We sell grounds-care machines from a catalogue to hotels, sports clubs and property managers. They want a robotic lawn mower for large lawns that works unattended and that their own workshops can service.

1. It keeps 10,000 m² cut at least every second day, mowing a strip at least 750 mm wide.
2. Cutting height is set by the machine itself, from 30 to 75 mm.
3. It works up and down slopes of 45%.
4. It is at most 1,350 mm long, 1,100 mm wide and 420 mm high, to pass garden gates and low hedges. Two people must be able to lift it, so 50 kg at most.
5. It runs on our stock lithium-ion pack: 25.9 V, 15 Ah, 260 x 72 x 100 mm, 2.6 kg. One charge lasts 2.7 hours at an average draw of 140 W.
6. It charges itself at our existing dock, which supplies 29.4 V at 5 A. The dock grips two upright round contacts, 17 mm in diameter and 202 mm apart, at 360 mm above the ground. Plus is on the left.
7. It follows the perimeter wire that customers already have, and locates itself by satellite.
8. It notices obstacles from any side and notices being lifted. Blades stand still within 2 seconds of a lift or of pressing a stop control, even if the software has failed.
9. It survives running into a post at full speed, taken as 2,200 N on one front corner. Its rear can be lifted by hand with 260 N.
10. It lives outdoors in rain, wet clippings and dust, to IP44.
11. Blades and wheels are changed with hand tools, and the cover comes off without disturbing the drives.
12. We expect to sell 300 a year. This is a premium product: cost matters less than reliability, but tooling must make sense at that volume.

**Design reasoning**

**What the lawn asks for**

I start with 40 kg as the working mass. On a 45% slope (24.2 degrees) the pull is 40 x 9.81 x 0.41 = 161 N. The largest single load is the collision, 2,200 N on one front corner. The pack holds 25.9 x 15 = 388 Wh, so 140 W gives 2.77 hours.

**Three blades in a short machine**

One 750 mm blade would fill 750 mm of the length and push the front wheels out ahead of it. Three blades of 290 mm, with the middle one 145 mm ahead, take 453 mm over their guards and leave room for casters beside the middle one. With centres 275 mm apart sideways the strip is 2 x 275 + 290 = 840 mm and neighbouring cuts overlap by 15 mm. The centres are 311 mm apart, so the tips clear each other by 21 mm and the 308 mm guards by 3 mm.

A belt from one motor would save two motors, but it would run through clippings on a deck that moves. Each blade instead sits on the shaft of its own 125 W brushless motor, under a spun aluminium cup with an O-ring. The blades are 2 mm hardened stainless steel. A polypropylene guard rings each blade to 4 mm below its edge, and a comb hangs 5 mm lower.

**Moving the deck**

Three separate lifts would have to stay in step. I put all three heads on one 5 mm aluminium carrier, stiffened by 20 x 40 box spars and kept level by four parallel arms of 150 mm. One M12 screw moves it from 25 to 85 mm. At a design load of 300 N the screw needs about 300 x 5.4 mm x 0.23 = 0.37 N m, and the worm gearmotor gives 1 N m. The thread's lead angle is 2.9 degrees, so it holds without power. At 100 rpm the full 60 mm takes about 21 seconds.

The carrier hangs by hooks on the bronze nut and can ride up when a guard meets a crown in the ground. The float is 30 mm at a cut of 55 mm, but it shrinks above that and is gone at 85 mm, where the carrier meets the frame.

**Wheels, and the way down**

Two driven rear wheels steer by speed difference and two casters carry the nose. Four driven wheels would grip better on banks, but they scrub turf when turning and need two more drives. The climb asks 161 x 0.14 / 2 = 11.3 N m per wheel, or about 14 with rolling drag on grass. A 0.36 N m motor through 66:1 at about 75% efficiency gives 17.8 N m, and the reducer is rated for 25.

Motor, flanges and reducer lie in line, 165 mm long on each side, which leaves 70 mm between the motors. The reducer doesn't carry the wheel. A 20 mm stainless shaft in two 6004 bearings does, 28 mm apart. With 126 N on a wheel about 77 mm outside the outer bearing, that bearing sees 126 x 105 / 28 = 470 N, far below its static rating of about 5,000 N.

Grip is the limit, not torque. I estimate the centre of mass at 261 mm ahead of the axle and 162 mm high. Nose down at 45% the tyres then carry half the weight and need a friction of 0.83. At 35% they need 0.62. Nose down it goes no steeper than 35%. It backs down anything steeper, nose uphill, where the tyres need 0.61 as on the climb. Two of the coils that sense the perimeter wire sit in the nose and would then reach the wire last, so there is a third at the tail.

**A cover that feels**

A touch strip on a fixed cover would feel only where it is fitted. Here the whole cover floats on four rubber posts of about 4 N/mm each, and magnets on it pass three-axis Hall sensors. A shift of 3 mm, or roughly 50 N, reads as a bump, and a rise reads as a lift. Each caster stem also drops 12 mm off the ground and leaves its own sensor. Under the cover's tail two more sensors look up at aluminium discs 2 mm away. They switch at about 3 mm, and a lifted tail rises until the discs are 4 mm away. Tolerance and hysteresis can bring that point near 4 mm, so the worst case has to be worked out. There is one on each side, as lifting a corner tilts the cover.

At 53 m/min a collision carries 0.5 x 40 x 0.89² = 16 J. After 10 mm of travel the cover meets two rubber buffers, which squeeze by up to 16 mm. Behind each are a welded horn and a rail of 20 x 50 x 3. The load runs 55 mm below the rail's middle: 28 MPa of bending plus 6 MPa of thrust. The horn also stands 14 mm to one side, which adds 13 MPa if the front beam gives no help. That makes 47 MPa next to a weld, where this alloy keeps only a third or so of its strength. That third is about 55 MPa of yield, so it holds, with little to spare.

A sprung bail is the rearmost piece. Lifting it, or backing it into something, swings it onto a switch. If it spanned only the tub it would miss a post behind a drive wheel, so it reaches 360 mm to each side, and the tyres 359. That leaves 162 mm beyond each arm. Lifted there with 260 N, a 20 x 2 tube would see 260 x 162 / 464 = 91 MPa next to its weld, too much for this alloy. The tube is 25 x 3 and sees 260 x 162 / 1,022 = 41 MPa, under the same 55. The mower backs at a third of full speed; whether a post then bends the bail's end is to be tested, and if so it needs a rubber buffer. In a turn on the spot one end swings forward, and a post beside the wheel would push it away from the switch. The processor then stops the wheels by the jump in their motors' current, which is to be tested too.

**Sheet, bar and a few moulds**

At 300 a year the frame is laser-cut and folded 5052 aluminium with two rails of 6063 box section, TIG-welded and painted. Laser-cut plates cost no tooling. Hubs and housings are turned. An injection mould for a cover over a metre long can't pay, so the cover is 3 mm ASA formed over one tool and trimmed by router. Forming asks for leaning walls (4 to 12 degrees on arches and ledges) and for rounded edges and valleys. Moulds go where there are several copies (900 guards, 600 rims, tyres and caster wheels a year) or a sculpted face, as on the bumper and the stop control.

**One dry box, and stopping without software**

Battery, wheel motors and boards share a sealed tub between the wheels. The battery stands on the floor behind the motors, and a tray above them carries a control board and five driver boards. Six sealed sockets in the front wall serve the deck and nose. The nose's leads run in clips along the rails, and those of the blade motors hang in slack loops. The satellite antenna sits on top of the cover and two pickup coils hang under the front beam, 320 mm apart. The third sits on the tub's back wall, with its ferrite upright.

The stop switch opens both the main relay's coil and the drivers' run line. A relay on each driver then shorts its motor's windings, which needs neither power nor processor. If the lift sensors only reported to the processor, the stop on a lift would depend on software. So the caster sensors, the bail's switch and the two sensors under the cover's tail each open the blade drivers' run line directly; false stops on rough ground are to be tested. Setting the mower down or letting go of the bail would close the line again, and hung software would let the blades start. So the line runs through a relay on the control board that holds itself: once open, it stays open until the processor sends a fresh pulse, which a hung one doesn't. A blade has about 0.002 kg m² at 314 rad/s, so stopping in 2 seconds takes a mean of 0.3 N m. Whether the shorted windings give that is still to be calculated. There is no friction brake on the wheels, so a dead mower creeps on a bank. Each wheel motor needs a spring-applied brake for well over 11.3 / 66 = 0.17 N m; its room and draw have to be worked out.

**Building and mending it**

The frame is welded and coated first. Gearmotors drop into the tub and two small screws hold each while the hubs go on from outside. Casters, lift and deck follow, then battery, tray and lid. The rubber posts and the drive wheels come next. Then the cover goes on, held by the two charging contacts and two screws, with one service plug, and the blades go on last. The charging leads end at bushes that stay on the chassis. Each blade comes off with four M5 screws and each wheel with one M8.

**Check against the brief**

1. Area: 0.84 x 53.3 x 60 x 2.7 = 7,250 m² per charge before overlaps and turns. Charging takes 15 / 5 = 3 hours and a taper, so four charges fit in two days and cut 29,000 m² against 10,000. Met on paper, coverage to be tested. Strip 840 mm against 750: met.
2. Height 25 to 85 mm against 30 to 75: met.
3. Slopes: 45% up is met for torque, as 42 kg ask about 15 of the 17.8 N m; the grip it needs, a tyre friction of 0.61, is to be tested on wet grass. If the tyres fall short, they need deeper lugs or more weight on them. It backs down 45%, which needs no more grip than the climb and is to be tested with it. Standing on a bank without power: missed until the wheels have brakes.
4. Size about 1,220 x 970 x 371 mm over bail, skirts and contacts, against 1,350 x 1,100 x 420: met. Mass: 40 kg nominal. My summed weights stand at 42 kg before the harness and the wheel brakes, still under 50. Met, to be weighed.
5. Run time 2.77 hours at 140 W: not shown. It takes a pack run flat from a full charge, and is under 3% above the target. Two diodes behind the contacts, at 0.3 V each, would leave every cell 0.09 V short of full, which costs more than that. I use transistor switches of 5 milliohm on the control board instead: when the charge has tapered to 0.5 A, the two lose 2 x 0.005 x 0.5 = 0.005 V over the whole pack. Holding off both wheel brakes may take no more than 388 / 2.7 - 140 = 4 W. The average draw has to be summed over motors and boards; run time and average draw are still to be tested.
6. Dock: contacts 17 mm across, 202 mm apart, from 350 to 371 mm high, around the 360 asked, plus on the left. Met.
7. Wire and satellite: provided for, with coils for the wire at both ends. Reception to be tested.
8. Bump and lift sensing, and the 2-second stop from the button and on a lift: to be tested. Obstacles from any side: provided for, as the bail's 360 mm cover the tyres' 359; a post that the bail's end meets in a turn is to be tested. The stop on a lift needs no software, as the sensors open the run line themselves.
9. Collision: met by calculation for the chassis, with the rail weld as the weak spot; the cover's nose is to be tested. Rear lift: met by calculation, even at the end of the bail; it takes about 42 x 9.81 x 469 / 968 = 200 N of the 260.
10. IP44: to be tested.
11. Service: met, with four screws to a blade, one to a wheel, and two contacts, two screws and a plug to the cover.
12. Volume: processes fit 300 a year. Not costed: the tools have to be priced first.

The model that follows doesn't have the wheel brakes yet. I hold back its release until they are in, and until they, the lift stop, the bail, the backing down with its tail coil and the charging switches are tested, and all else left open here is settled.

design.py (build123d, millimetres) builds the pieces and their assembly, and ends with product, the parts list, where each made piece names the folder of its shop programs. Its other words: bodies: what moves as one, the first standing still; joins: how the copies of a body hold; joints: a tree, each at 0 in the pose drawn; stops: copies that meet at the end of a range; loops: pins that close a linkage; couples: gears, screws, belts and cables; followers: pushed along until they touch; rolls: how it runs on the floor; springs: their two ends; cables: drawn only; order: each copy with the way it comes from, and how far; show: about six seconds of the product at work; along: threaded on before the wire is fixed; yearly: how many are made in a year; spec: the ratings, loads, sizes and flows of such a product; drives: what moves each axis; tools: tool points with their payload; unit: two parts of one bought reducer or screw. Part 1 of 4:

FILE: design.py
import functools
import math

from build123d import *

# Robotic lawn mower with three star blades. x runs across it, the nose points to -y, the origin lies on the ground under the rear axle.
SIDES = (1, -1)
AXLE_Z = 140

# ---- Shell
SHELL_WALL = 3.0
# Character lines of one half, from the spine out to the hem: control points (x, y, z) from the nose to the tail.
SHELL_LINES = {
    "spine": [(0, -903, -30), (0, -895, 85), (0, -888, 174), (0, -845, 223), (0, -783, 268), (0, -679, 305), (0, -549, 333), (0, -420, 346), (0, -290, 347), (0, -160, 349), (0, -30, 352), (0, 100, 355), (0, 220, 353), (0, 330, 345)],
    "spine edge": [(30, -902, -30), (30, -894, 85), (33, -887, 174), (46, -845, 223), (54, -783, 269), (50, -679, 305), (40, -549, 333), (32, -420, 346), (32, -290, 347), (32, -160, 349), (30, -30, 352), (28, 100, 355), (26, 220, 353), (26, 330, 345)],
    "spine foot": [(55, -895, -30), (55, -887, 85), (59, -879, 171), (69, -836, 214), (77, -778, 253), (70, -677, 286), (56, -550, 315), (48, -420, 332), (48, -290, 339), (48, -160, 345), (48, -30, 349), (46, 100, 353), (44, 220, 352), (44, 330, 344)],
    "crown": [(80, -886, -30), (80, -877, 85), (82, -869, 170), (96, -833, 214), (110, -777, 255), (116, -677, 290), (116, -551, 317), (116, -421, 332), (117, -290, 339), (117, -160, 344), (114, -30, 348), (110, 100, 352), (105, 220, 351), (104, 330, 343)],
    "shoulder": [(103, -878, -30), (102, -869, 88), (104, -858, 168), (127, -825, 215), (160, -773, 258), (187, -676, 293), (205, -553, 319), (217, -423, 332), (219, -292, 341), (213, -162, 347), (197, -30, 350), (178, 100, 353), (160, 220, 351), (150, 330, 343)],
    "valley": [(127, -872, -30), (127, -861, 88), (131, -846, 155), (151, -815, 193), (183, -765, 232), (209, -673, 271), (233, -554, 298), (247, -424, 312), (250, -293, 319), (248, -163, 324), (240, -32, 331), (220, 98, 336), (194, 218, 340), (178, 328, 332)],
    "lobe inside": [(135, -944, -30), (144, -931, 92), (156, -915, 178), (181, -876, 245), (212, -804, 295), (240, -694, 329), (260, -560, 344), (272, -425, 340), (276, -295, 329), (274, -165, 320), (262, -34, 312), (238, 97, 311), (205, 217, 310), (187, 328, 303)],
    "lobe crest": [(240, -996, -30), (244, -986, 88), (254, -963, 179), (271, -905, 254), (288, -820, 311), (304, -698, 347), (314, -560, 363), (315, -426, 358), (308, -297, 336), (297, -167, 311), (269, -36, 280), (241, 95, 273), (209, 217, 272), (191, 328, 266)],
    "lobe shoulder": [(359, -946, -35), (358, -937, 84), (358, -916, 170), (362, -868, 236), (364, -792, 285), (365, -684, 318), (362, -556, 331), (354, -426, 328), (340, -297, 312), (319, -166, 286), (275, -35, 251), (244, 96, 236), (213, 217, 233), (195, 328, 225)],
    "flank": [(423, -858, -47), (412, -853, 65), (403, -834, 133), (400, -803, 177), (401, -752, 214), (402, -666, 236), (398, -548, 246), (389, -424, 248), (366, -294, 241), (335, -164, 226), (282, -34, 202), (249, 96, 188), (217, 217, 184), (199, 328, 175)],
    "flank foot": [(443, -792, -75), (438, -785, 19), (433, -770, 67), (429, -747, 97), (425, -709, 117), (421, -645, 127), (413, -541, 133), (401, -422, 134), (376, -293, 130), (344, -163, 123), (289, -33, 110), (256, 97, 97), (224, 217, 94), (206, 328, 92)],
    "hem": [(453, -740, -123), (451, -722, -70), (449, -704, -38), (447, -684, -25), (444, -658, -22), (440, -614, -20), (430, -531, -20), (415, -422, -20), (390, -292, -20), (357, -163, -20), (298, -33, -20), (265, 97, -20), (233, 218, -20), (215, 328, -20)],
}
# The two ledges along each flank: (y, half width at the edge, height of the edge).
SKIRT_ROWS = [(-840, 392, 96), (-770, 434, 96), (-680, 454, 97), (-580, 470, 98), (-470, 483, 99), (-360, 474, 100), (-265, 449, 101), (-200, 410, 102), (-155, 345, 103)]
FLASH_ROWS = [(-760, 380, 168), (-670, 406, 168), (-570, 417, 168), (-470, 425, 168), (-360, 422, 168), (-265, 409, 168), (-200, 386, 168), (-155, 352, 168)]
SKIRT_DRAFT, FLASH_DRAFT, LEDGE_FALL, LEDGE_RADIUS, LEDGE_RUN = 5, 12, 14, 12, 110  # the edges are rounded for the hot sheet
ARCH_X, ARCH_RADIUS, ARCH_ROOT_X, ARCH_FLARE, ARCH_DRAFT, ARCH_TRIM = 361, 173, 190, 7, 4, 34
COVE_RADIUS, WELL_RADIUS, WELL_DRAFT, SEAT_DRAFT, SEAT_MARGIN = 8, 5, 35, 80, 2.5  # the sheet follows no sharp valley
BRIM_RADIUS = 11  # round the mouths of the wells
TOOL_Z = 10  # the untrimmed shell reaches down to here
HEM = [(-1100, 85), (-790, 85), (-690, 56), (-600, 41), (-500, 36), (400, 36)]  # (y, z): high at the nose, low beside the blades
TRIM_RADIUS = 10.5
TAIL_EDGE = [(520, -184, 0), (ARCH_X, -184, TRIM_RADIUS), (ARCH_X, 114, 12), (240, 140, 20), (188, 216, 30), (0, 238, 0)]  # (x, y, radius); open over the console
POST_X, POST_HOLE = 101, 6.6
WELL_Y, WELL_Z, WELL_D = -460, 316, 38
KNOB_Y, KNOB_Z, KNOB_SEAT_D, KNOB_HOLE = 69, 347, 52, 12.5
STOP_AT, STOP_HOLE = (0, -194, 341), 16.5
STOP_OUTLINE = [(49, -44, 8), (46, 14, 50), (20, 52, 20)]  # half of the bezel: (x, y, radius)
ANTENNA_AT, ANTENNA_TILT, ANTENNA_HOLE = (0, -646, 308), 15, 12.5
BADGE_AT, BADGE_TILT = (0, -834, 219), 46
BUMPER_WALL, BUMPER_GLUE = 2.5, 0.1
BUMPER_EDGE = [(0, 158), (90, 160), (160, 177), (245, 201), (315, 200), (355, 187), (384, 171), (399, 150), (406, 126), (407, 104), (402, 87)]  # seen from ahead: (x, z)
BUMPER_BACK_Y = -790
# The bonnet's lip runs round the badge and fades out on both shoulders. Under it a keel parts the mouth of the nose, and a brow arches over both halves.
LIP_LINE, LIP_R = [(0, -860, 173), (45, -854, 179), (79, -832, 192), (108, -800, 216), (132, -753, 243), (160, -698, 262), (176, -628, 277)], 16  # half of its middle line, under the skin
BROW_LINE, BROW_R = [(0, -882, 149), (40, -880, 148), (72, -871, 137), (91, -867, 115), (102, -869, 75)], 7
KEEL = [(80, -893, 10, 10), (146, -882, 16, 13), (157, -880, 8, 3)]  # sections: (z, y of its back, half width, height); the formed nose can't lean in under the lip

# ---- Fittings on the shell. Turned pieces are profiles of (radius, z) or (radius, z, chamfer).
KNOB_BASE_T, KNOB_ROOM, TERMINAL_T, STRIP_T = 3, 3, 1, 8
KNOB_NECK_D, KNOB_NECK = 9, KNOB_BASE_T + SHELL_WALL + KNOB_ROOM  # the neck seats on its brass bush however thick the shell is formed
KNOB = [(0, -19), (3, -19, 0.6), (3, -KNOB_NECK), (KNOB_NECK_D / 2, -KNOB_NECK, 0.3), (KNOB_NECK_D / 2, 0), (8.5, 0, 0.3), (8.5, 21, 1.5), (0, 21)]
KNOB_FLATS, KNOB_FLAT_H = 15, 4  # for a spanner
KNOB_BASE = [(KNOB_NECK_D / 2 + 0.1, -2.5), (6.1, -2.5, 0.3), (6.1, 0), (23, 0), (23, KNOB_BASE_T, 1.5), (KNOB_NECK_D / 2 + 0.1, KNOB_BASE_T)]
KNOB_PAD_BORE, KNOB_PAD_D, KNOB_PAD_FREE = 20, 40, 7  # a sponge ring, squeezed to 5, presses the shell up against the knob's base
TERMINAL_HEX, TERMINAL_FLANGE, TERMINAL_TOP, TERMINAL_RELIEF = 16, 8, 10, (6.4, 3)  # the relief takes the run-out of the knob's thread
TERMINAL_BUSH = [(3, -TERMINAL_FLANGE), (12, -TERMINAL_FLANGE, 0.5), (12, 0, 0.3), (9, 0), (9, TERMINAL_TOP, 1.5), (3, TERMINAL_TOP)]
WELL_CAP_T = 4.5
WELL_CAP = [(3.25, 0), (15, 0, 0.3), (15, WELL_CAP_T, 1.2), (6.75, WELL_CAP_T), (3.25, WELL_CAP_T - 3.5)]
STRIP_W, STRIP_Y, MAGNET_X, MAGNET_D, MAGNET_T = 44, (-50, 34), 50, 15, 5  # width at the ends, edges at the middle
BEZEL_H, BEZEL_FLOOR, BEZEL_WALL, BEZEL_RIM, BEZEL_RISE, DRAIN_X = 13.5, 2, 2.2, 4.2, 3.5, 20
BUTTON_H, BUTTON_WALL, BUTTON_FLANGE, BUTTON_PLAY, STOP_TRAVEL, MOULD_DRAFT = 7.5, 2, 1.5, 0.5, 5, 1
BUTTON_Z = BEZEL_FLOOR + STOP_TRAVEL
LIP_Z, PLUNGER_TOP = BUTTON_Z + BUTTON_FLANGE, BUTTON_Z + BUTTON_H - BUTTON_WALL
SWITCH_COLLAR, PLUNGER_D = 1.5, 8
DOME_W, DOME_L, DOME_H, DOME_FOOT = 64, 86, 20, (1, 5)  # the foot stands out so far, and is so high
FIN = [(5, 2, 78, 13), (35, 35, 8, 3.6)]  # sections of the antenna's fin: (z, y, length, width)
ANTENNA_D, ANTENNA_H = 40, 10
BADGE_OUTLINE, BADGE_T, BADGE_RIM = [(0, -41, 4), (47, -25, 4), (39, 30, 4), (0, 42, 4)], 2, 3.5  # half: (x, y, radius)
RAIN_SENSOR_D, RAIN_SENSOR_H, RAIN_SENSOR_Y = 28, 10, 12  # under the badge

# ---- Frame
TUB_X, TUB_T, TUB_TOP, TUB_FLOOR = 200, 2.5, 241, 70  # half width, sheet, top edge, middle of the floor
TUB_FRONT, TUB_BACK, CONSOLE_FOOT, CONSOLE_RUN = -170, 190, 140, 70
TUB_PATH = [(TUB_FRONT, TUB_TOP), (TUB_FRONT, TUB_FLOOR), (TUB_BACK, TUB_FLOOR), (TUB_BACK, CONSOLE_FOOT), (TUB_BACK - CONSOLE_RUN, CONSOLE_FOOT + CONSOLE_RUN), (TUB_BACK - CONSOLE_RUN, TUB_TOP)]
PLATE_T, BRACKET_T, BEND_RADIUS, WELD_LAND = 5, 3, 4, 6
RIM_W, LID_T, GASKET_T, GASKET_FREE = 20, 3, 2, 3
LID_Z = TUB_TOP + PLATE_T + GASKET_T
LID_SCREW_EDGE, LID_SCREWS_X, LID_SCREWS_Y, LID_SPACER_D = 7, 4, 3, 7
PLUG_AT, PLUG_HOLE, LID_GLAND_AT = (38, 100), 20.4, (0, 100)  # a hand reaches the plug under the open tail
SEAL_T, SEAL_FREE = 0.8, 1  # flat rubber seals, fitted and as cut
RAIL_W, RAIL_H, RAIL_WALL, RAIL_Z, RAIL_Y = 20, 50, 3, 180, (-795, -60)
BEAM_Y, BEAM_W, BEAM_H, BEAM_X, BEAM_RADIUS, COIL_X = -765, 90, 32, 342, 6, 160
RAIL_CLIPS_Y, BRIDGE_CLIP, SHELL_CLIPS_Y, CLIP_HOLE, CLIP_H = (-330, -500, -660), (-44, -385), (-330, -540, -750), 5, 6
HORN_T, HORN_BACK, HORN_PAD = 8, -700, 36
BUFFER_D, BUFFER_L, BUFFER_STUD, NOSE_BUFFER_Y, NOSE_BUFFER_Z, SIDE_BUFFER_Z = 30, 40, 10, -889.5, 150, 160
POST_H, POST_D, POST_HEX, POST_PLATE, POST_THREAD, POST_FOOT_X = 80, 40, 41, 4, 11, 140  # 4 N/mm each in shear; the hardest knock shears them by a third
BRIDGE_Y, BRIDGE_W, BRIDGE_H, BRIDGE_Z = -428, 130, 24, WELL_Z - SHELL_WALL - STRIP_T - POST_H
SHELL_PLAY = 2  # so far the shell sinks until a strip lies on its bracket, or rises until it meets the pin's head
RISE_TARGET_D, RISE_TARGET_T = 30, 3  # discs over the rise sensors: 2 away at rest, 4 when the shell's tail is lifted, and wide enough for a bump
HAT_X, HAT_FOOT, HAT_STUD_X, HAT_W, HAT_H, BUMP_SENSOR_SUNK = 72, 35, 94, 50, POST_H - SHELL_PLAY, 1
BUMP_TRAVEL, KNOCK_TRAVEL = 10, 26  # a knock at full speed squeezes the nose buffers by 16
SIDE_TRAVEL, SIDE_KNOCK_TRAVEL = 7.5, 14  # at the front pin: until the flank meets its buffer, and until the slot ends
SHELL_PIN_D, SHELL_PIN_L, SHELL_PIN_STUD, SHELL_PIN_HEAD, SHELL_PIN_SOCKET = 14, STRIP_T + 2 * SHELL_PLAY, 12, 64, 6
SHELL_PIN = [(0, -SHELL_PIN_STUD), (4, -SHELL_PIN_STUD, 0.8), (4, 0), (SHELL_PIN_D / 2, 0, 0.3), (SHELL_PIN_D / 2, SHELL_PIN_L), (SHELL_PIN_HEAD / 2, SHELL_PIN_L, 0.5), (SHELL_PIN_HEAD / 2, SHELL_PIN_L + 4, 1), (0, SHELL_PIN_L + 4)]
SOCKET_Z, DRIVER_PITCH = 222, 74
SOCKET_X = {"right sensors": -178, "right blade": -111, "middle blade": -37, "lift": 37, "left blade": 111, "left sensors": 178}  # in the front wall, between the driver boards' plugs
TUBE_D, TUBE_WALL = 20, 2
# The handle is a sprung bail 48 clear of the console, wide enough to cover both tyres, and the rearmost piece: a hand that lifts it, or whatever the mower backs into, swings it onto its switch.
HANDLE_PIVOT, HANDLE_ARM_L, HANDLE_LEAN, HANDLE_SWING, HANDLE_STOP_R, HANDLE_EAR = (210, 84), 100, 16, 5, 50, 13
HANDLE_D, HANDLE_WALL, HANDLE_REACH = 25, 3, 360
HANDLE_ARM = [(-12, -12, 11), (12, -12, 11), (18, HANDLE_STOP_R, 40), (17, HANDLE_ARM_L, 2), (-17, HANDLE_ARM_L, 2), (-25, 46, 8)]
HANDLE_SWITCH_AT, PADDLE = (-172, 120), (30, 20)  # (x, z) in the back wall
TAIL_COIL_Z, TAIL_COIL_D, TAIL_COIL_T = 105, 40, 22  # in the middle of the back wall
DISPLAY_X, DISPLAY_WINDOW, DISPLAY_SCREWS, DISPLAY_FRAME, DISPLAY_FOOT = 0, (104, 58), (120, 58), (134, 76, 4), 6
MAIN_SWITCH_X, MAIN_SWITCH_HOLE, VENT_X = -165, 22.4, 165

# ---- Battery and boards
BATTERY, BATTERY_Y = (260, 72, 100), 80  # 7S6P pack of 18650 cells
CRADLE_T, CRADLE_RIM, STRAP_T, STRAP_W, STRAP_STUD_X = 5, 8, 2, 40, 150
PAD_X, PAD_L, PAD_T, PAD_FREE = 108, 30, 3.5, 5
TRAY_Z, TRAY_X, TRAY_Y, TRAY_EAR = 184, 186, (-159, 41), (150, 58)
PILLARS = [(s * x, y) for x, y in ((148, -112), (174, 46)) for s in SIDES]
PILLAR_H, PILLAR_HEX = TRAY_Z - TUB_FLOOR - TUB_T / 2, 10
TRAY_CABLE_HOLES, TRAY_CABLE_HOLE = [(s * 158, -35) for s in SIDES], 35  # a wheel motor's plug passes their bushes
STANDOFF_H, BOARD_T, BOARD_HOLE_EDGE = 8, 1.6, 4.5
BOARD_Z = TRAY_Z + STANDOFF_H
DRIVER_BOARD, DRIVERS = (70, 98), [(DRIVER_PITCH * k, -109) for k in range(-2, 3)]
CONTROL_BOARD, CONTROL_AT, FUSE_AT = (230, 92), (0, -8), (-72, 21)
DRIVER_SOCKETS = {"supply": (0, 39), "motor": (0, -26)}  # middles of the sockets on each board
CONTROL_SOCKETS = {"drivers": [(38 * k, -29) for k in range(-2, 3)], "battery": (-84, 33), "switch": (-56, 33), "display": (-24, 37), "lift": (72, 36), "shell": (38, 30), "handle": (-101, 30),
                   "sensors": (107, -2)}  # the last on both sides
MINI_FIT_H, XT60_H, XH_H = 23, 24, 10  # mated plugs stand so high above their boards

# ---- Drive wheels but for rim and tyre. Each piece's z is the axle, pointing outward.
WHEEL_RATIO = 66
MOTOR_D, MOTOR_PILOT, MOTOR_PCD, WHEEL_MOTOR_L, BLADE_MOTOR_L = 57, 25, 39, 75, 70
REDUCER_D, REDUCER_L, REDUCER_PILOT, REDUCER_PCD, REDUCER_HEX = 52, 66, 32, 40, 12
INPUT_D, INPUT_PCD, INPUT_SPIGOT = 76, 67, 50
FLANGE_D, FLANGE_PCD, FLANGE_SPIGOT, SPIGOT_L = 96, 76, 58, 7.75  # the spigot leaves the bearings 0.25 of float
KEEPER_PCD, KEEPER_POCKET = 72, (9, 3)  # two screws keep the gearmotor on the side plate while the hub is off
HOUSING_RING, CUP_RING, RING_CORD, GROOVE_W, GROOVE_DEPTH = 86, 72, 2, 2.7, 1.5  # O-rings, squeezed by a quarter
MOTOR_FLANGE_T, GEAR_FLANGE_T, HOUSING_FLANGE_T = 12, 12, 10
MOTOR_FLANGE = [(MOTOR_PILOT / 2, 0, 0.5), (INPUT_D / 2, 0, 0.5), (INPUT_D / 2, MOTOR_FLANGE_T, 0.5), (INPUT_SPIGOT / 2, MOTOR_FLANGE_T, 0.5), (INPUT_SPIGOT / 2, MOTOR_FLANGE_T - 2.5), (MOTOR_PILOT / 2, MOTOR_FLANGE_T - 2.5, 0.5)]
GEAR_FLANGE = [(REDUCER_PILOT / 2, -GEAR_FLANGE_T, 0.5), (FLANGE_D / 2, -GEAR_FLANGE_T, 0.5), (FLANGE_D / 2, 0, 0.5), (FLANGE_SPIGOT / 2 - 0.03, 0), (FLANGE_SPIGOT / 2 - 0.03, SPIGOT_L, 0.5), (14.2, SPIGOT_L), (14.2, 7), (12, 7), (12, -8.5), (REDUCER_PILOT / 2, -8.5)]
WHEEL_BEARINGS_Z, SEAL_Z, HOUSING_L = (3, 31), 46, 53  # two 6004 and a lip seal 20 x 35 x 7
BEARING_HOUSING = [(FLANGE_SPIGOT / 2, 0, 0.5), (FLANGE_D / 2, 0, 0.5), (FLANGE_D / 2, HOUSING_FLANGE_T, 0.5), (27, HOUSING_FLANGE_T, 1.5), (27, HOUSING_L, 2), (17.5, HOUSING_L, 0.6), (17.5, 43), (20.99, 43), (20.99, 3.5, 0.5), (FLANGE_SPIGOT / 2, 3.5)]
WHEEL_HEX, WHEEL_HEX_L, SHAFT_L, SOCKET_L, SOCKET_MOUTH = 17, 20, 77, 15, 14.6
WHEEL_SHAFT = [(0, 0), (10.005, 0, 0.8), (10.005, 15), (12.5, 15, 0.3), (12.5, 31, 0.3), (10.005, 31), (10.005, SHAFT_L, 2), (0, SHAFT_L)]
WHEEL_X = TUB_X + PLATE_T + SHAFT_L
RIM_R, RIM_LIP, RIM_BACK, RIM_FACE, RIM_WALL, DISH_R, RIM_DRAFT, RIM_HUB_R = 114, 7, 10, 79, 3, 36, 1, 17
INSERT_D, INSERT_GROOVE = 28, (25, -11, -6)  # the groove's diameter and ends
RIM_INSERT = [(WHEEL_HEX / 2, -WHEEL_HEX_L), (INSERT_D / 2, -WHEEL_HEX_L), (INSERT_D / 2, INSERT_GROOVE[1]), (INSERT_GROOVE[0] / 2, INSERT_GROOVE[1]), (INSERT_GROOVE[0] / 2, INSERT_GROOVE[2]),
              (INSERT_D / 2, INSERT_GROOVE[2]), (INSERT_D / 2, RIM_WALL), (WHEEL_HEX / 2, RIM_WALL)]  # knurled all round, and drawn plain
WHEEL_WASHER = [(4.25, -2), (8.3, -2, 0.5), (8.3, 0), (18, 0, 0.3), (18, 3, 1), (4.25, 3)]  # it clamps the rim's insert against the shaft's shoulder
RIM_LINES, RIM_RIBS, RIM_KEY = 24, 8, (4, 1.8, 52)  # key: width, height, length
TYRE_R, TREAD_R, TYRE_FACE, TYRE_SHOULDER, TYRE_MIDDLE, LUGS, LUG_W = AXLE_Z, 131, 77, 67, 38, 24, 15
TYRE_BORE = (112, 112.7)  # radii at its back and its face; it is drawn as moulded, and stretched by 2% on the rim
TYRE_POCKET = (119, 126, 62, 4)  # from and to radius, top, web
TYRE_LIP = (2, 3)  # hooks so far behind the rim's inner edge, and is so thick

# ---- Casters
CASTER_X, CASTER_TRAIL, CASTER_R, CASTER_W, CASTER_HUB_W = 265, 35, 55, 44, 40
CASTER_RIBS, CASTER_SEAT_D, FORK_T, FORK_RADIUS = 6, 21.92, 4, 32
FORK_W, FORK_Z, FORK_CROWN, FORK_BOSS = 90, 123, 25, 14  # inside width, underside of the crown, half its length, land round the axle
SLEEVE_Z, SLEEVE_ENDS, SLEEVE_D, SLEEVE_FLANGE_T, SLEEVE_PCD = RAIL_Z - PLATE_T, (-46, 15), 40, 8, 55
# The stem swivels and slides in two bushes. Off the ground it drops, and its collar leaves the sensor in the sleeve's skirt.
STEM_D, STEM_SEAT_D, STEM_BUSH_L, STEM_BUSH_FLANGE, STEM_FOOT_D, STEM_COLLAR_D, CASTER_DROP = 15, 17, 12, 1, 14, 22, 12
SKIRT_BORE, SKIRT_TOP, DROP_SENSOR_Z, DROP_SENSOR_SEAT = 25, -31, -37.5, (16, 1.5)  # the seat of its nut: diameter, depth
CASTER_SLEEVE = [(SKIRT_BORE / 2, SLEEVE_ENDS[0], 0.5), (SLEEVE_D / 2, SLEEVE_ENDS[0], 0.5), (SLEEVE_D / 2, -SLEEVE_FLANGE_T, 1), (33, -SLEEVE_FLANGE_T, 0.5), (33, 0, 0.5), (SLEEVE_D / 2, 0), (SLEEVE_D / 2, SLEEVE_ENDS[1], 0.8),
                 (STEM_SEAT_D / 2, SLEEVE_ENDS[1], 0.5), (STEM_SEAT_D / 2, SKIRT_TOP, 0.5), (SKIRT_BORE / 2, SKIRT_TOP)]
STEM_COLLAR, STEM_TOP = SLEEVE_Z + SKIRT_TOP - STEM_BUSH_FLANGE - FORK_Z, SLEEVE_Z + SLEEVE_ENDS[1] + STEM_BUSH_FLANGE + CASTER_DROP - FORK_Z
STEM_L = STEM_TOP + 17
STEM_RELIEF, STEM_RELIEF_D = 3, 7.7
CASTER_STEM = [(0, 0), (STEM_FOOT_D / 2, 0, 0.5), (STEM_FOOT_D / 2, FORK_T), (STEM_COLLAR_D / 2, FORK_T, 0.3), (STEM_COLLAR_D / 2, STEM_COLLAR, 0.3), (STEM_D / 2 - 0.02, STEM_COLLAR), (STEM_D / 2 - 0.02, STEM_TOP, 0.6),
               (STEM_RELIEF_D / 2, STEM_TOP), (STEM_RELIEF_D / 2, STEM_TOP + STEM_RELIEF), (5, STEM_TOP + STEM_RELIEF), (5, STEM_L, 1), (0, STEM_L)]  # M10 over a relief
AXLE_SPACER = [(4.1, 0), (6, 0, 0.2), (6, (FORK_W - CASTER_HUB_W) / 2, 0.2), (4.1, (FORK_W - CASTER_HUB_W) / 2)]
HUB_SPACER = [(4.1, 0), (6, 0, 0.2), (6, CASTER_HUB_W - 14, 0.2), (4.1, CASTER_HUB_W - 14)]

# ---- Cutting heads. Their z starts at the cutting edge.
CUT_HEIGHT, CUT_RANGE = 55, (25, 85)
HEAD_PITCH, HEAD_Y, HEAD_LEAD = 275, -450, 145
HEADS = [(HEAD_PITCH, HEAD_Y), (0, HEAD_Y - HEAD_LEAD), (-HEAD_PITCH, HEAD_Y)]
BLADE_D, BLADE_T, BLADE_TIP_W, BLADE_ROOT, BLADE_ROOT_RADIUS, BLADE_PILOT, BLADE_PCD = 290, 2, 16, 30, 20, 18, 30
BEVEL_ANGLE, BEVEL_LAND, BEVEL_FROM = 22, 0.3, 55
HUB_FLANGE_Z, HUB_TOP, BLADE_KEY = 11, 21, (3, 6.4)  # key: width, reach from the axis
BLADE_HUB = [(5, 0, 0.3), (BLADE_PILOT / 2 - 0.05, 0, 0.4), (BLADE_PILOT / 2 - 0.05, BLADE_T), (21, BLADE_T, 0.4), (21, HUB_FLANGE_Z, 0.8), (10, HUB_FLANGE_Z, 1), (10, HUB_TOP, 0.5), (5, HUB_TOP, 0.3)]
# A guard's closed skirt rings its blade down to 4 under the cutting edge, and a comb hangs below that.
GUARD_D, GUARD_Z, GUARD_T, GUARD_BEVEL, GUARD_RIM_Z, GUARD_TOOTH_Z, GUARD_TEETH, GUARD_RIBS, GUARD_RIB_Z = 308, 22, 2.5, 12, -4, -9, 48, 12, 10
SPAR_W, SPAR_H, SPAR_WALL, SPAR_GAP = 20, 40, 2, 7  # box sections on the carrier; they end so far from the motor bases
CARRIER_Z = GUARD_Z + GUARD_T
BASE_Z, BASE_T, BASE_D, BASE_NOSE, BASE_NOSE_Z, BASE_PCD = CARRIER_Z + PLATE_T, 10, 100, 52, -13, 88
MOTOR_BASE = [(11, BASE_NOSE_Z, 0.5), (BASE_NOSE / 2, BASE_NOSE_Z, 1), (BASE_NOSE / 2, 0), (BASE_D / 2, 0, 0.5), (BASE_D / 2, BASE_T, 0.5), (MOTOR_PILOT / 2, BASE_T, 0.5), (MOTOR_PILOT / 2, BASE_T - 2.5), (9, BASE_T - 2.5), (9, 0), (11, 0)]
CUP_D, CUP_T, CUP_H, CUP_RADIUS, CUP_HOLE = 64, 1.5, 86, 4, 16.2
LIMITER_D, LIMITER_FLANGE, END_WASHER_T = 8, 1, 3
END_WASHER = [(2.15, 0), (7.5, 0, 0.3), (7.5, END_WASHER_T, 0.8), (2.15, END_WASHER_T)]

# ---- Cutting height
ARM_L, ARM_T, ARM_END, ARM_MIDDLE, ARM_PIVOT_Y, ARM_PIVOTS_Z, ARM_X = 150, 8, 11, 15, -195, (105, 165), 145
BUSH_FLANGE, BUSH_PLAY, PIN_L = 1, 0.6, 12
ARM_OUTER_X = ARM_X - BUSH_PLAY - BUSH_FLANGE
TOWER_Y, TOWER_BACK = ARM_PIVOT_Y - ARM_L, 14
LIMIT_SENSORS = [(-245, ARM_PIVOTS_Z[0] + 23 * s) for s in SIDES]  # (y, z); the lower arm covers one just before each stop
LIFT_Y, LIFT_PITCH, LIFT_SCREWS_R, LIFT_HOUSING_H, GEARBOX_H = -405, 1.75, 24, 25, 24
NUT_Z, NUT_R, NUT_W, NUT_L, NUT_SEAT_D, TRUNNION_D, TRUNNION_L = CUT_HEIGHT + 95, 16, 25, 20, 20.1, 8, 7
SHEATH_L, SHEATH_BORE, SHEATH_DEPTH = 72, 16, 67  # it closes the screw in under the nut, and a telescopic spring does so above it
LIFT_SHEATH = [(0, -SHEATH_L), (10, -SHEATH_L, 1), (10, 0, 0.4), (SHEATH_BORE / 2, 0), (SHEATH_BORE / 2, -SHEATH_DEPTH), (0, -SHEATH_DEPTH - 0.18 * SHEATH_BORE)]
SCREW_COVER_L = BRIDGE_Z - BRACKET_T - NUT_Z - NUT_L / 2
CHEEK_X, CHEEK_Y, CHEEK_SLOT, DECK_FLOAT = 13.5, (-22, 16), 9, 30  # the carrier hangs on the nut, and rides up so far where a guard meets the ground
CHEEK_TOP = BRIDGE_Z - BRACKET_T - (CUT_RANGE[1] - CUT_HEIGHT)  # meets the bridge at the greatest height
SCREW_FOOT = NUT_Z - NUT_L / 2 - (CUT_HEIGHT - CUT_RANGE[0]) - BRIDGE_Z  # the nut meets a washer here at the least height
SCREW_THREAD_END, SCREW_RELIEF, SCREW_RELIEF_D, SCREW_SQUARE, SCREW_HEAD, SCREW_TOP = -30, 6, 9.2, 8, 21, 41
LIFT_SCREW = [(0, SCREW_FOOT), (6, SCREW_FOOT, 1.5), (6, SCREW_THREAD_END), (SCREW_RELIEF_D / 2, SCREW_THREAD_END), (SCREW_RELIEF_D / 2, SCREW_THREAD_END + SCREW_RELIEF), (6.005, SCREW_THREAD_END + SCREW_RELIEF), (6.005, 8), (8, 8, 0.3), (8, SCREW_HEAD, 0.3), (5.5, SCREW_HEAD), (5.5, SCREW_TOP, 0.8), (0, SCREW_TOP)]  # M12, self-locking
LIFT_NUT = [(0, -NUT_W / 2 - TRUNNION_L), (TRUNNION_D / 2 - 0.03, -NUT_W / 2 - TRUNNION_L, 0.5), (TRUNNION_D / 2 - 0.03, -NUT_W / 2), (NUT_R, -NUT_W / 2, 0.5),
            (NUT_R, NUT_W / 2, 0.5), (TRUNNION_D / 2 - 0.03, NUT_W / 2), (TRUNNION_D / 2 - 0.03, NUT_W / 2 + TRUNNION_L, 0.5), (0, NUT_W / 2 + TRUNNION_L)]
LIFT_HOUSING = [(13.99, 0, 0.5), (30, 0, 0.5), (30, LIFT_HOUSING_H, 0.5), (6.5, LIFT_HOUSING_H), (6.5, SCREW_HEAD + 0.3), (11.5, SCREW_HEAD + 0.3), (11.5, 8), (13.99, 8)]


# ---- Shell
def blend(points, t):
    """The point at t (0 to one less than their number) on the fair curve that these control points steer."""
    ends = [points[0] * 2 - points[1], *points, points[-1] * 2 - points[-2]]
    i = max(min(int(t), len(points) - 2), 0)
    f = t - i
    weights = ((1 - f) ** 3, 3 * f**3 - 6 * f**2 + 4, 1 + 3 * f + 3 * f**2 - 3 * f**3, f**3)
    return sum((p * (w / 6) for p, w in zip(ends[i:], weights)), Vector())


def mirrored(half):
    """A closed outline from its half on the +x side."""
    return [*half, *[(-p[0], *p[1:]) for p in half[::-1] if p[0]]]


def rounded(corners):
    """A sketch of straight sides through corners (x, y) or (x, y, radius)."""
    with BuildSketch() as sketch:
        Polygon(*[c[:2] for c in corners], align=None)
        for x, y, radius in (c for c in corners if len(c) > 2 and c[2]):
            fillet(sketch.vertices().sort_by_distance((x, y, 0))[0], radius)
    face = sketch.sketch.face()
    return face if face.normal_at().Z > 0 else -face


@functools.cache
def shell_grid():
    """Points and outward normals of the skin, section by section."""
    half = [[Vector(p) for p in line] for line in SHELL_LINES.values()]
    lines = [[Vector(-p.X, p.Y, p.Z) for p in line] for line in half[:0:-1]] + half
    grid, step = [], 0.01
    for j in range(3 * len(half[0]) - 2):
        row, ahead = ([blend(line, j / 3 + d) for line in lines] for d in (0, step))
        spots = [(blend(row, i / 3), blend(row, i / 3 + step) - blend(row, i / 3 - step), blend(ahead, i / 3)) for i in range(3 * len(lines) - 2)]
        grid.append([(p, across.cross(q - p).normalized()) for p, across, q in spots])
    return grid


@functools.cache
def hull(depth, back=275):
    """Bonnet, lobes and deck as one solid from the nose back to that y, depth under the shell's skin."""
    sections = [Edge.make_spline([p - n * depth for p, n in row], parameters=list(range(len(row)))) for row in shell_grid()]
    skin = Shell.make_loft([Wire([s]) for s in sections]).face()
    block = Solid.make_box(1100, back + 1050, 400, Plane((-550, -1050, TOOL_Z)))
    return min(block.split(skin, keep=Keep.ALL), key=lambda s: s.volume if s.center().Y > -1050 and s.is_inside((0, -850, 50)) else math.inf)


def ledge(rows, draft, depth):
    """A step along both flanks, lofted through rounded sections."""
    line, sections, lean, fall = [Vector(r) for r in rows], [], math.tan(math.radians(draft)), math.tan(math.radians(LEDGE_FALL))
    for k in range(2 * len(rows) - 1):
        p, way = blend(line, k / 2), blend(line, k / 2 + 0.01) - blend(line, k / 2 - 0.01)
        flare = way.Y / way.X
        inward, down = depth * math.hypot(1, flare, lean), depth * math.hypot(1, flare * fall, fall)
        y, half, top = p.X, p.Y - (inward - lean * down) / (1 - lean * fall), p.Z - (down - fall * inward) / (1 - lean * fall)
        corners = [(half + (top - TOOL_Z) * lean, TOOL_Z), (half, top, LEDGE_RADIUS - depth), (half - LEDGE_RUN, top + LEDGE_RUN * fall)]
        sections.append((Plane.XZ.offset(-y) * rounded(mirrored(corners))).outer_wire())
    return Solid.make_loft(sections)


def arch(depth):
    """The flare over the wheel on the +x side, closed down to the ground; its outer end is trimmed off after forming."""
    sections, lean = [], math.radians(ARCH_DRAFT)
    for x in (ARCH_ROOT_X + depth, ARCH_X + ARCH_TRIM - depth):
        r = ARCH_RADIUS - depth + (ARCH_X - x) * math.tan(math.radians(ARCH_FLARE))
        y, z = r * math.cos(lean), AXLE_Z + r * math.sin(lean)
        foot = y + (z - TOOL_Z) * math.tan(lean)
        legs = Wire.make_polygon([(x, y, z), (x, foot, TOOL_Z), (x, -foot, TOOL_Z), (x, -y, z)], close=False)
        sections.append(Wire([Edge.make_three_point_arc((x, -y, z), (x, 0, AXLE_Z + r), (x, y, z)), *legs.edges()]))
    return Solid.make_loft(sections, ruled=True)


def bead(half, radius):
    """A round rib along a line that is the same on both sides."""
    path = Edge.make_spline([Vector(-x, y, z) for x, y, z in half[:0:-1]] + [Vector(p) for p in half])
    return Solid.sweep(Face(Wire.make_circle(radius, Plane(path @ 0, z_dir=path % 0))), path)


def stop_outline(grow):
    """The shield shape of the stop button's bezel, grown by so much."""
    return Face(rounded(mirrored(STOP_OUTLINE)).outer_wire().offset_2d(grow)) if grow else rounded(mirrored(STOP_OUTLINE))


def seat(place, outline, depth, draft):
    """A hollow with a flat floor, as it is depth under the skin. outline gives its floor, grown by so much."""
    grow, height = depth * math.tan(math.radians(45 - draft / 2)), 20 if draft < 45 else 12
    floor, mouth = outline(grow), Pos(0, 0, height) * outline(grow + height * math.tan(math.radians(draft)))
    return place * Pos(0, 0, -depth) * Solid.make_loft([floor.outer_wire(), mouth.outer_wire()], ruled=True)


def disc(d):
    return lambda grow: Face(Wire.make_circle(d / 2 + grow))


def oval(width, length):
    return lambda grow: SlotOverall(length + 2 * grow, width + 2 * grow, rotation=90).face()


WELLS = [Pos(s * POST_X, WELL_Y, WELL_Z) for s in SIDES]
KNOBS = [Pos(s * POST_X, KNOB_Y, KNOB_Z) for s in SIDES]
STOP, ANTENNA, BADGE = Pos(STOP_AT), Location(ANTENNA_AT, (ANTENNA_TILT, 0, 0)), Location(BADGE_AT, (BADGE_TILT, 0, 0))


@functools.cache
def shell_body(depth):
    """The untrimmed shell, depth under its skin: 0 is the outside, SHELL_WALL the forming tool."""
    flare = arch(depth)
    seats = [*[seat(place, disc(KNOB_SEAT_D), depth, SEAT_DRAFT) for place in KNOBS], seat(ANTENNA, oval(*(size + 2 * (DOME_FOOT[0] + SEAT_MARGIN) for size in (DOME_W, DOME_L))), depth, SEAT_DRAFT),
             seat(STOP, lambda grow: stop_outline(grow + SEAT_MARGIN), depth, SEAT_DRAFT), BADGE * Pos(-100, -100, -depth) * Solid.make_box(200, 200, 30)]
    wells = [seat(place, disc(WELL_D), depth, WELL_DRAFT) for place in WELLS]
    wells = [well.fillet(WELL_RADIUS + depth, well.edges().group_by(Axis.Z)[0]) for well in wells]
    plain = hull(depth).cut(*seats)
    body = plain.cut(*wells)
    body = body.fillet(BRIM_RADIUS - depth, new_edges(plain, *wells, combined=body))
    flash, skirt, flares = ledge(FLASH_ROWS, FLASH_DRAFT, depth), ledge(SKIRT_ROWS, SKIRT_DRAFT, depth), [flare, flare.mirror(Plane.YZ)]
    joined = body.fuse(flash).fuse(skirt).fuse(*flares)
    valleys = [e for e in new_edges(body, flash, skirt, *flares, combined=joined) if e.center().Z > 60 and (e.length > 100 or e.center().Y > TAIL_EDGE[0][1])]
    return joined.fillet(COVE_RADIUS + depth, valleys).fuse(bead(LIP_LINE, LIP_R - depth))


def tail_scrap():
    """In plan, what is trimmed away round the wheels and behind the tail."""
    return rounded(mirrored([(TAIL_EDGE[0][0], 400), *TAIL_EDGE]))


def make_shell():
    outside, room, tail = shell_body(0), shell_body(SHELL_WALL), tail_scrap()
    with BuildPart() as shell:
        add(outside)
        add(room, mode=Mode.SUBTRACT)
        with BuildSketch(Plane.YZ):
            Polygon((HEM[0][0], 0), (HEM[-1][0], 0), *HEM[::-1], align=None)
        extrude(amount=600, both=True, mode=Mode.SUBTRACT)
        extrude(tail, amount=400, dir=(0, 0, 1), mode=Mode.SUBTRACT)
        holes = [*[(place, POST_HOLE) for place in WELLS], *[(place, KNOB_HOLE) for place in KNOBS], (STOP, STOP_HOLE), (ANTENNA, ANTENNA_HOLE)]
        add([place * Pos(0, 0, -10) * Solid.make_cylinder(d / 2, 20) for place, d in holes], mode=Mode.SUBTRACT)
    return shell.part


def bumper_room():
    """The bumper's outline, drawn from behind the nose to ahead of it."""
    with BuildSketch() as sketch:
        with BuildLine():
            edge = Spline(*[(-x, z) for x, z in BUMPER_EDGE[:0:-1]], *BUMPER_EDGE)
            Line(edge @ 1, edge @ 0)
        make_face()
    return Solid.extrude(Plane.XZ.offset(-BUMPER_BACK_Y + 5) * sketch.sketch.face(), (0, -200, 0))


def bumper_body():
    """The nose as the bumper covers it, with keel and brow."""
    keel = Solid.make_loft([Wire.make_polygon([(-half, y, z), (-1, y - high, z), (1, y - high, z), (half, y, z)]) for z, y, half, high in KEEL], ruled=True)
    return hull(-BUMPER_GLUE - BUMPER_WALL, BUMPER_BACK_Y).fuse(bead(BROW_LINE, BROW_R)).fuse(keel)


def make_bumper():
    outside, inside, room = bumper_body(), hull(-BUMPER_GLUE, BUMPER_BACK_Y), bumper_room()
    with BuildPart() as bumper:
        add(room)
        add(outside, mode=Mode.INTERSECT)
        add(inside, mode=Mode.SUBTRACT)
    return bumper.part


# ---- Features that many pieces share
UP = (Align.CENTER, Align.CENTER, Align.MIN)


def outline(profile):
    """A turned profile with its chamfers worked out."""
    points = []
    for before, (r, z, *chamfer), after in zip(profile[-1:] + profile, profile, profile[1:] + profile[:1]):
        corner = Vector(r, z)
        cut = [corner + (Vector(*p[:2]) - corner).normalized() * chamfer[0] for p in (before, after)] if chamfer else [corner]
        points += [(p.X, p.Y) for p in cut]
    return points


def turned(profile):
    with BuildPart() as part:
        with BuildSketch(Plane.XZ):
            Polygon(*outline(profile), align=None)
        revolve(axis=Axis.Z)
    return part.part


def ring(bore, d, z0, z1, chamfer=0):
    edge = (chamfer,) if chamfer else ()
    inner = edge if bore else ()
    return turned([(bore / 2, z0, *inner), (d / 2, z0, *edge), (d / 2, z1, *edge), (bore / 2, z1, *inner)])


def prism(face, z0, z1):
    return Solid.extrude(Pos(0, 0, z0) * face, (0, 0, z1 - z0))


def hexagon(across_flats, z0, z1):
    r = across_flats / math.sqrt(3)
    return prism(Face(Wire.make_polygon([(r * math.cos(k * math.pi / 3), r * math.sin(k * math.pi / 3)) for k in range(6)])), z0, z1)


def bolt_circle(pcd, start=45, count=4):
    return [(pcd / 2 * math.cos(a), pcd / 2 * math.sin(a)) for k in range(count) for a in [math.radians(start + 360 * k / count)]]


def corners_of(size, edge, at=(0, 0)):
    return [(at[0] + s * (size[0] / 2 - edge), at[1] + t * (size[1] / 2 - edge)) for s in SIDES for t in SIDES]


def bores(spots, d, z0, z1):
    return [Solid.make_cylinder(d / 2, z1 - z0, Plane((x, y, z0))) for x, y in spots]


def tapped(d, pitch, depth, hole):
    """A blind tapped hole that runs down from z = 0: its thread, the drilled depth and the drill's point."""
    core = (d - pitch) / 2
    return turned([(0, 0), (0, -hole - 0.36 * core), (core, -hole), (core, -depth), (d / 2, -depth), (d / 2, 0)])


def ring_groove(bore):
    """For an O-ring of that bore, in a face at z = 0."""
    return ring(bore + RING_CORD - GROOVE_W, bore + RING_CORD + GROOVE_W, -GROOVE_DEPTH, GROOVE_DEPTH)


def flat(face, thickness, *holes):
    """A piece cut from sheet. holes: (diameter, places)."""
    with BuildPart() as part:
        with BuildSketch():
            add(face)
            for d, spots in holes:
                with Locations(*spots):
                    Circle(d / 2, mode=Mode.SUBTRACT)
        extrude(amount=thickness)
    return part.part


def bent(path, thickness, radius, width):
    """Sheet bent along its middle line, path (x, z), and width wide along y."""
    points = [Vector(p) for p in path]
    ways = [(b - a).normalized() for a, b in zip(points, points[1:])]
    sides = {1: [], -1: []}
    for p, a, b in zip(points, ways[:1] + ways, ways + ways[-1:]):
        mitre, turn = Vector(-a.Y - b.Y, a.X + b.X) * (thickness / 2 / (1 + a.dot(b))), a.cross(b).Z
        for s in SIDES:
            sides[s].append((p.X + s * mitre.X, p.Y + s * mitre.Y, 0 if abs(turn) < 1e-6 else radius if turn * s > 0 else radius + thickness))
    return Solid.extrude(Plane.XZ.offset(-width / 2) * rounded(sides[1] + sides[-1][::-1]), (0, -width, 0))


def channel_path(width, height, thickness):
    """An upturned U whose top face lies at z = 0."""
    x, z = (width - thickness) / 2, -thickness / 2
    return [(-x, -height), (-x, z), (x, z), (x, -height)]


def hat_path(half, foot, height, thickness):
    """A hat that stands on z = 0."""
    low, high = thickness / 2, height - thickness / 2
    return [(-half - foot, low), (-half, low), (-half, high), (half, high), (half, low), (half + foot, low)]


def box_outline(x, y0, y1, radius):
    return rounded([(-x, y0, radius), (x, y0, radius), (x, y1, radius), (-x, y1, radius)])


# ---- Fittings on the shell
def make_badge():
    shield = rounded(mirrored(BADGE_OUTLINE))
    return flat(shield - Face(shield.outer_wire().offset_2d(-BADGE_RIM)), BADGE_T)


def stop_block(grow, z0, z1, lean):
    """The stop button's shield, grown by so much at z0; toward z1 its sides lean in (1) or out (-1) by the mould's draft."""
    top = grow - lean * (z1 - z0) * math.tan(math.radians(MOULD_DRAFT))
    return Solid.make_loft([(Pos(0, 0, z) * stop_outline(g)).outer_wire() for z, g in ((z0, grow), (z1, top))], ruled=True)


def make_stop_base():
    return flat(stop_outline(0), BEZEL_FLOOR, (STOP_HOLE, [(0, 0)]))


def bezel_drains():
    return [Pos(s * DRAIN_X - 3, STOP_OUTLINE[0][1] - 3, BEZEL_FLOOR) * Solid.make_box(6, 8, 1.5) for s in SIDES]


def make_stop_bezel():
    """Its rim rises toward the rear, where it hoods the button; its lip holds the button's flange down."""
    with BuildPart() as bezel:
        add(stop_block(-0.01, BEZEL_FLOOR, 2 * BEZEL_H, 1))
        split(bisect_by=Plane.XY.rotated((BEZEL_RISE, 0, 0)).offset(BEZEL_H), keep=Keep.BOTTOM)
        add(stop_block(-BEZEL_WALL, BEZEL_FLOOR, LIP_Z, 1), mode=Mode.SUBTRACT)
        add(stop_block(-BEZEL_RIM, LIP_Z, 2 * BEZEL_H, -1), mode=Mode.SUBTRACT)
        add(bezel_drains(), mode=Mode.SUBTRACT)
    return bezel.part


def make_stop_button():
    """Pressed at an edge, it rocks on the far side of its flange and takes the plunger down half its travel."""
    inset, roof = -BEZEL_RIM - BUTTON_PLAY, BUTTON_H - BUTTON_WALL
    with BuildPart() as button:
        add(stop_block(inset, 0, BUTTON_H, 1))
        chamfer(button.edges().group_by(Axis.Z)[-1], 0.3)
        add(stop_block(-BEZEL_WALL - BUTTON_PLAY, 0, BUTTON_FLANGE, 1))
        with BuildSketch():
            add(stop_outline(inset))
            offset(amount=-BUTTON_WALL)
        extrude(amount=roof, taper=MOULD_DRAFT, mode=Mode.SUBTRACT)
    return button.part


def antenna_body(depth):
    """An oval dome on a stepped foot, with a fin that rises toward the rear, depth under its skin."""
    r, (foot, tip) = DOME_W / 2 - depth, FIN
    step = [(r, 0)] if depth else [(r + DOME_FOOT[0], 0), (r + DOME_FOOT[0] - 0.15, DOME_FOOT[1], 0.5), (r - 0.1, DOME_FOOT[1])]
    section = rounded([(0, 0), *step, (r - 0.3, DOME_H - 8 - 0.7 * depth, 8 - depth), (DOME_W / 5, DOME_H - depth, 40 - depth), (0, DOME_H - depth)])
    end = [a + (b - a) * (1 - 0.1 * depth) for a, b in zip(foot, tip)]
    ribs = [(Pos(0, y, z) * Ellipse(width / 2 - depth, length / 2 - depth)).face() for z, y, length, width in (foot, end)]
    with BuildPart() as body:
        revolve(Plane.XZ * section, Axis.Z)
        scale(by=(1, (DOME_L / 2 - depth) / r, 1), about=(0, 0, 0))
        loft(ribs, ruled=True)
        if not depth:
            fillet(body.edges().group_by(Axis.Z)[-1], 0.8)
    return body.part


def make_antenna_cover():
    seat_r, outside, inside = ANTENNA_D / 2 + 0.1, antenna_body(0), antenna_body(BUTTON_WALL)
    collar = turned([(seat_r + 0.1, 0), (seat_r + 1.1, 0), (seat_r + 1.6, FIN[1][0]), (seat_r - 0.4, FIN[1][0])])
    with BuildPart() as cover:
        add(outside)
        add(inside - collar, mode=Mode.SUBTRACT)
    return cover.part


def make_knob():
    with BuildPart() as knob:
        add(turned(KNOB))
        with Locations(*[(0, s * (KNOB_FLATS / 2 + 2), KNOB[-1][1] - KNOB_FLAT_H) for s in SIDES]):
            Box(20, 4, KNOB_FLAT_H, align=UP, mode=Mode.SUBTRACT)
    return knob.part


def make_knob_base():
    return turned(KNOB_BASE)


def make_well_cap():
    return turned(WELL_CAP)


def make_knob_pad():
    """Sponge rubber, drawn as it is cut."""
    return ring(KNOB_PAD_BORE, KNOB_PAD_D, 0, KNOB_PAD_FREE)


def make_terminal_bush():
    """Its hexagon keys it into the guide strip. The knob screws into its top, and the charging lead's terminal is clamped under it."""
    with BuildPart() as bush:
        add(turned(TERMINAL_BUSH))
        add(ring(0, 24, 0, TERMINAL_TOP) - hexagon(TERMINAL_HEX, 0, TERMINAL_TOP), mode=Mode.SUBTRACT)
        add(ring(0, TERMINAL_RELIEF[0], TERMINAL_TOP - TERMINAL_RELIEF[1], TERMINAL_TOP), mode=Mode.SUBTRACT)
    return bush.part


def post_strip():
    """Screwed to two rubber posts, it stays on the chassis when the shell is taken off."""
    end = POST_FOOT_X + STRIP_W / 2
    return rounded(mirrored([(30, STRIP_Y[0], 20), (POST_X, -STRIP_W / 2, 60), (end, -STRIP_W / 2, 18), (end, STRIP_W / 2, 18), (POST_X, STRIP_W / 2, 60), (30, STRIP_Y[1], 20)]))


def pin_slot(play, back):
    """It lets the shell slide on a pin: sideways by play, ahead by back, and to the rear by a knock's travel."""
    r = SHELL_PIN_D / 2
    return box_outline(r + play, -KNOCK_TRAVEL - r, back + r, r - 0.5)


def make_magnet_strip():
    """Its slot rings the front pin, and ends the shell's travel ahead."""
    return flat(post_strip() - pin_slot(SIDE_KNOCK_TRAVEL, BUMP_TRAVEL), STRIP_T, *[(d, [(s * x, 0) for s in SIDES]) for d, x in ((8.5, POST_FOOT_X), (8.7, POST_X), (MAGNET_D + 0.2, MAGNET_X))])


def make_guide_strip():
    """Its slot slides and swings on the rear pin."""
    keys = [Pos(s * POST_X, 0) * hexagon(TERMINAL_HEX + 0.3, 0, 1).faces().sort_by(Axis.Z)[0] for s in SIDES]
    return flat(post_strip() - pin_slot(0.2, BUMP_TRAVEL + 1) - keys, STRIP_T, (8.5, [(s * POST_FOOT_X, 0) for s in SIDES]), (RISE_TARGET_D + 0.2, [(s * MAGNET_X, 0) for s in SIDES]))


def make_shell_pin():
    """Its head spans the strip's slot, so that the mower can be lifted by its shell."""
    with BuildPart() as pin:
        add(turned(SHELL_PIN))
        top, r = SHELL_PIN[-1][1], SHELL_PIN_SOCKET / 2
        add(turned([(0, top), (0, top - 8 - 0.36 * r), (r, top - 8), (r, top)]), mode=Mode.SUBTRACT)
        add(hexagon(SHELL_PIN_SOCKET + 0.05, top - SHELL_PIN_SOCKET, top), mode=Mode.SUBTRACT)
    return pin.part


# ---- Frame. The tub's own x is the mower's y; TUB turns it into place.
TUB = Rot(0, 0, 90)
FRONT_WALL = Location(Plane((0, TUB_FRONT - TUB_T / 2, 0), (1, 0, 0), (0, -1, 0)))
BACK_WALL = Location(Plane((HANDLE_SWITCH_AT[0], TUB_BACK + TUB_T / 2, HANDLE_SWITCH_AT[1]), (-1, 0, 0), (0, 1, 0)))
TAIL_COIL = BACK_WALL * Pos(HANDLE_SWITCH_AT[0], TAIL_COIL_Z - HANDLE_SWITCH_AT[1])
CONSOLE = Location(Plane((0, TUB_BACK - CONSOLE_RUN / 2, CONSOLE_FOOT + CONSOLE_RUN / 2), (-1, 0, 0), (0, 1, 1))) * Pos(0, 0, TUB_T / 2)
FLOOR_Z = TUB_FLOOR + TUB_T / 2
DISPLAY_SPOTS = corners_of(DISPLAY_SCREWS, 0, (DISPLAY_X, 0))
STRAP_STUDS = [(s * STRAP_STUD_X, BATTERY_Y) for s in SIDES]
OPENING_Y = (TUB_FRONT + TUB_T / 2, TUB_BACK - CONSOLE_RUN - TUB_T / 2)

LID_X, LID_Y = TUB_X + RIM_W, (OPENING_Y[0] - RIM_W, OPENING_Y[1] + RIM_W)
LID_SCREWS = [*[((TUB_X - 30) * (2 * k / (LID_SCREWS_X - 1) - 1), y + s * LID_SCREW_EDGE) for s, y in zip(SIDES, LID_Y) for k in range(LID_SCREWS_X)],
              *[(s * (LID_X - LID_SCREW_EDGE), OPENING_Y[0] + 25 + (OPENING_Y[1] - OPENING_Y[0] - 50) * k / (LID_SCREWS_Y - 1)) for s in SIDES for k in range(LID_SCREWS_Y)]]
LIFT_SCREWS = [(x, y + LIFT_Y) for x, y in bolt_circle(2 * LIFT_SCREWS_R, 0)]
RAIL_CLIP_HOLES = [(0, RAIL_H / 2, RAIL_Y[1] - y) for y in RAIL_CLIPS_Y]
BEAM_PATH, BRIDGE_PATH, HAT_PATH = channel_path(BEAM_W, BEAM_H, PLATE_T), channel_path(BRIDGE_W, BRIDGE_H, BRACKET_T), hat_path(HAT_X, HAT_FOOT, HAT_H, PLATE_T)
HANDLE_STOP, HANDLE_GRIP = ((HANDLE_PIVOT[0] + r * math.sin(math.radians(HANDLE_LEAN)), HANDLE_PIVOT[1] + r * math.cos(math.radians(HANDLE_LEAN))) for r in (HANDLE_STOP_R, HANDLE_ARM_L))
HANDLE_OUTER_X = TUB_X - BUSH_PLAY - BUSH_FLANGE
HANDLE_X = HANDLE_OUTER_X - ARM_T


def make_tub():
    floor, through = Pos(0, 0, FLOOR_Z), (-TUB_T - 1, 1)
    holes = [(FRONT_WALL, PLUG_HOLE, [(x, SOCKET_Z) for x in SOCKET_X.values()]), (BACK_WALL, STOP_HOLE, [(0, 0)]), (TAIL_COIL, 12.2, [(0, 0)]), (floor, 5, PILLARS + STRAP_STUDS),
             (CONSOLE, 4.2, DISPLAY_SPOTS), (CONSOLE, MAIN_SWITCH_HOLE, [(MAIN_SWITCH_X, 0)]), (CONSOLE, 12.2, [(VENT_X, 0)])]
    window = CONSOLE * Pos(DISPLAY_X, 0) * prism(display_outline(DISPLAY_WINDOW, 3), *through)
    with BuildPart() as tub:
        add(bent(TUB_PATH, TUB_T, BEND_RADIUS, 2 * TUB_X))
        add([TUB.inverse() * place * hole for place, d, spots in holes for hole in bores(spots, d, *through)], mode=Mode.SUBTRACT)
        add(TUB.inverse() * window, mode=Mode.SUBTRACT)
    return tub.part


def make_side_plate():
    """Drawn as (y, z). Its ear carries the handle."""
    front, back, low, slope = TUB_FRONT - WELD_LAND, TUB_BACK + WELD_LAND, TUB_FLOOR - WELD_LAND, CONSOLE_FOOT + WELD_LAND * math.tan(math.pi / 8)
    ear = [(HANDLE_PIVOT[0] + HANDLE_EAR, low, 12), (HANDLE_STOP[0] + HANDLE_EAR, slope, 10)]
    edge = [(front, TUB_TOP), (front, low, 8), *ear, (back, slope, 8), (back - CONSOLE_RUN, slope + CONSOLE_RUN, 3), (back - CONSOLE_RUN, TUB_TOP)]
    hub = [(d, [(y, z + AXLE_Z) for y, z in spots]) for d, spots in ((FLANGE_SPIGOT + 0.4, [(0, 0)]), (6.6, bolt_circle(FLANGE_PCD)), (4.5, bolt_circle(KEEPER_PCD, 90, 2)))]
    return flat(rounded(edge), PLATE_T, *hub, (6.1, [HANDLE_PIVOT, HANDLE_STOP]))


def lid_frame():
    return box_outline(LID_X, *LID_Y, 22) - box_outline(TUB_X, *OPENING_Y, 3)


def make_tub_rim():
    return flat(lid_frame(), PLATE_T, (4, LID_SCREWS))


def make_lid_gasket():
    """Sponge rubber, drawn as it is cut; the lid squeezes it down to the spacers in its holes."""
    return flat(lid_frame(), GASKET_FREE, (LID_SPACER_D + 0.4, LID_SCREWS))


def make_lid():
    return flat(box_outline(LID_X, *LID_Y, 22), LID_T, (4.5, LID_SCREWS), (5, [(s * HAT_STUD_X, KNOB_Y) for s in SIDES]), (8, [(s * POST_FOOT_X, KNOB_Y) for s in SIDES]), (PLUG_HOLE, [PLUG_AT]), (12.2, [LID_GLAND_AT]))


def display_outline(size, radius):
    return box_outline(size[0] / 2, -size[1] / 2, size[1] / 2, radius)


def make_display_gasket():
    """Sponge rubber, drawn as it is cut; the display squeezes it until its feet bear."""
    return flat(display_outline(DISPLAY_FRAME, 5) - display_outline(DISPLAY_WINDOW, 3), GASKET_FREE, (DISPLAY_FOOT + 0.4, corners_of(DISPLAY_SCREWS, 0)))


def box_section(width, height, wall, length):
    with BuildPart() as tube:
        with BuildSketch():
            Rectangle(width, height)
            Rectangle(width - 2 * wall, height - 2 * wall, mode=Mode.SUBTRACT)
        extrude(amount=length)
    return tube.part


def make_rail():
    with BuildPart() as rail:
        add(box_section(RAIL_W, RAIL_H, RAIL_WALL, RAIL_Y[1] - RAIL_Y[0]))
        with Locations(*RAIL_CLIP_HOLES):
            Cylinder(CLIP_HOLE / 2, 3 * RAIL_WALL, rotation=(90, 0, 0), mode=Mode.SUBTRACT)
    return rail.part
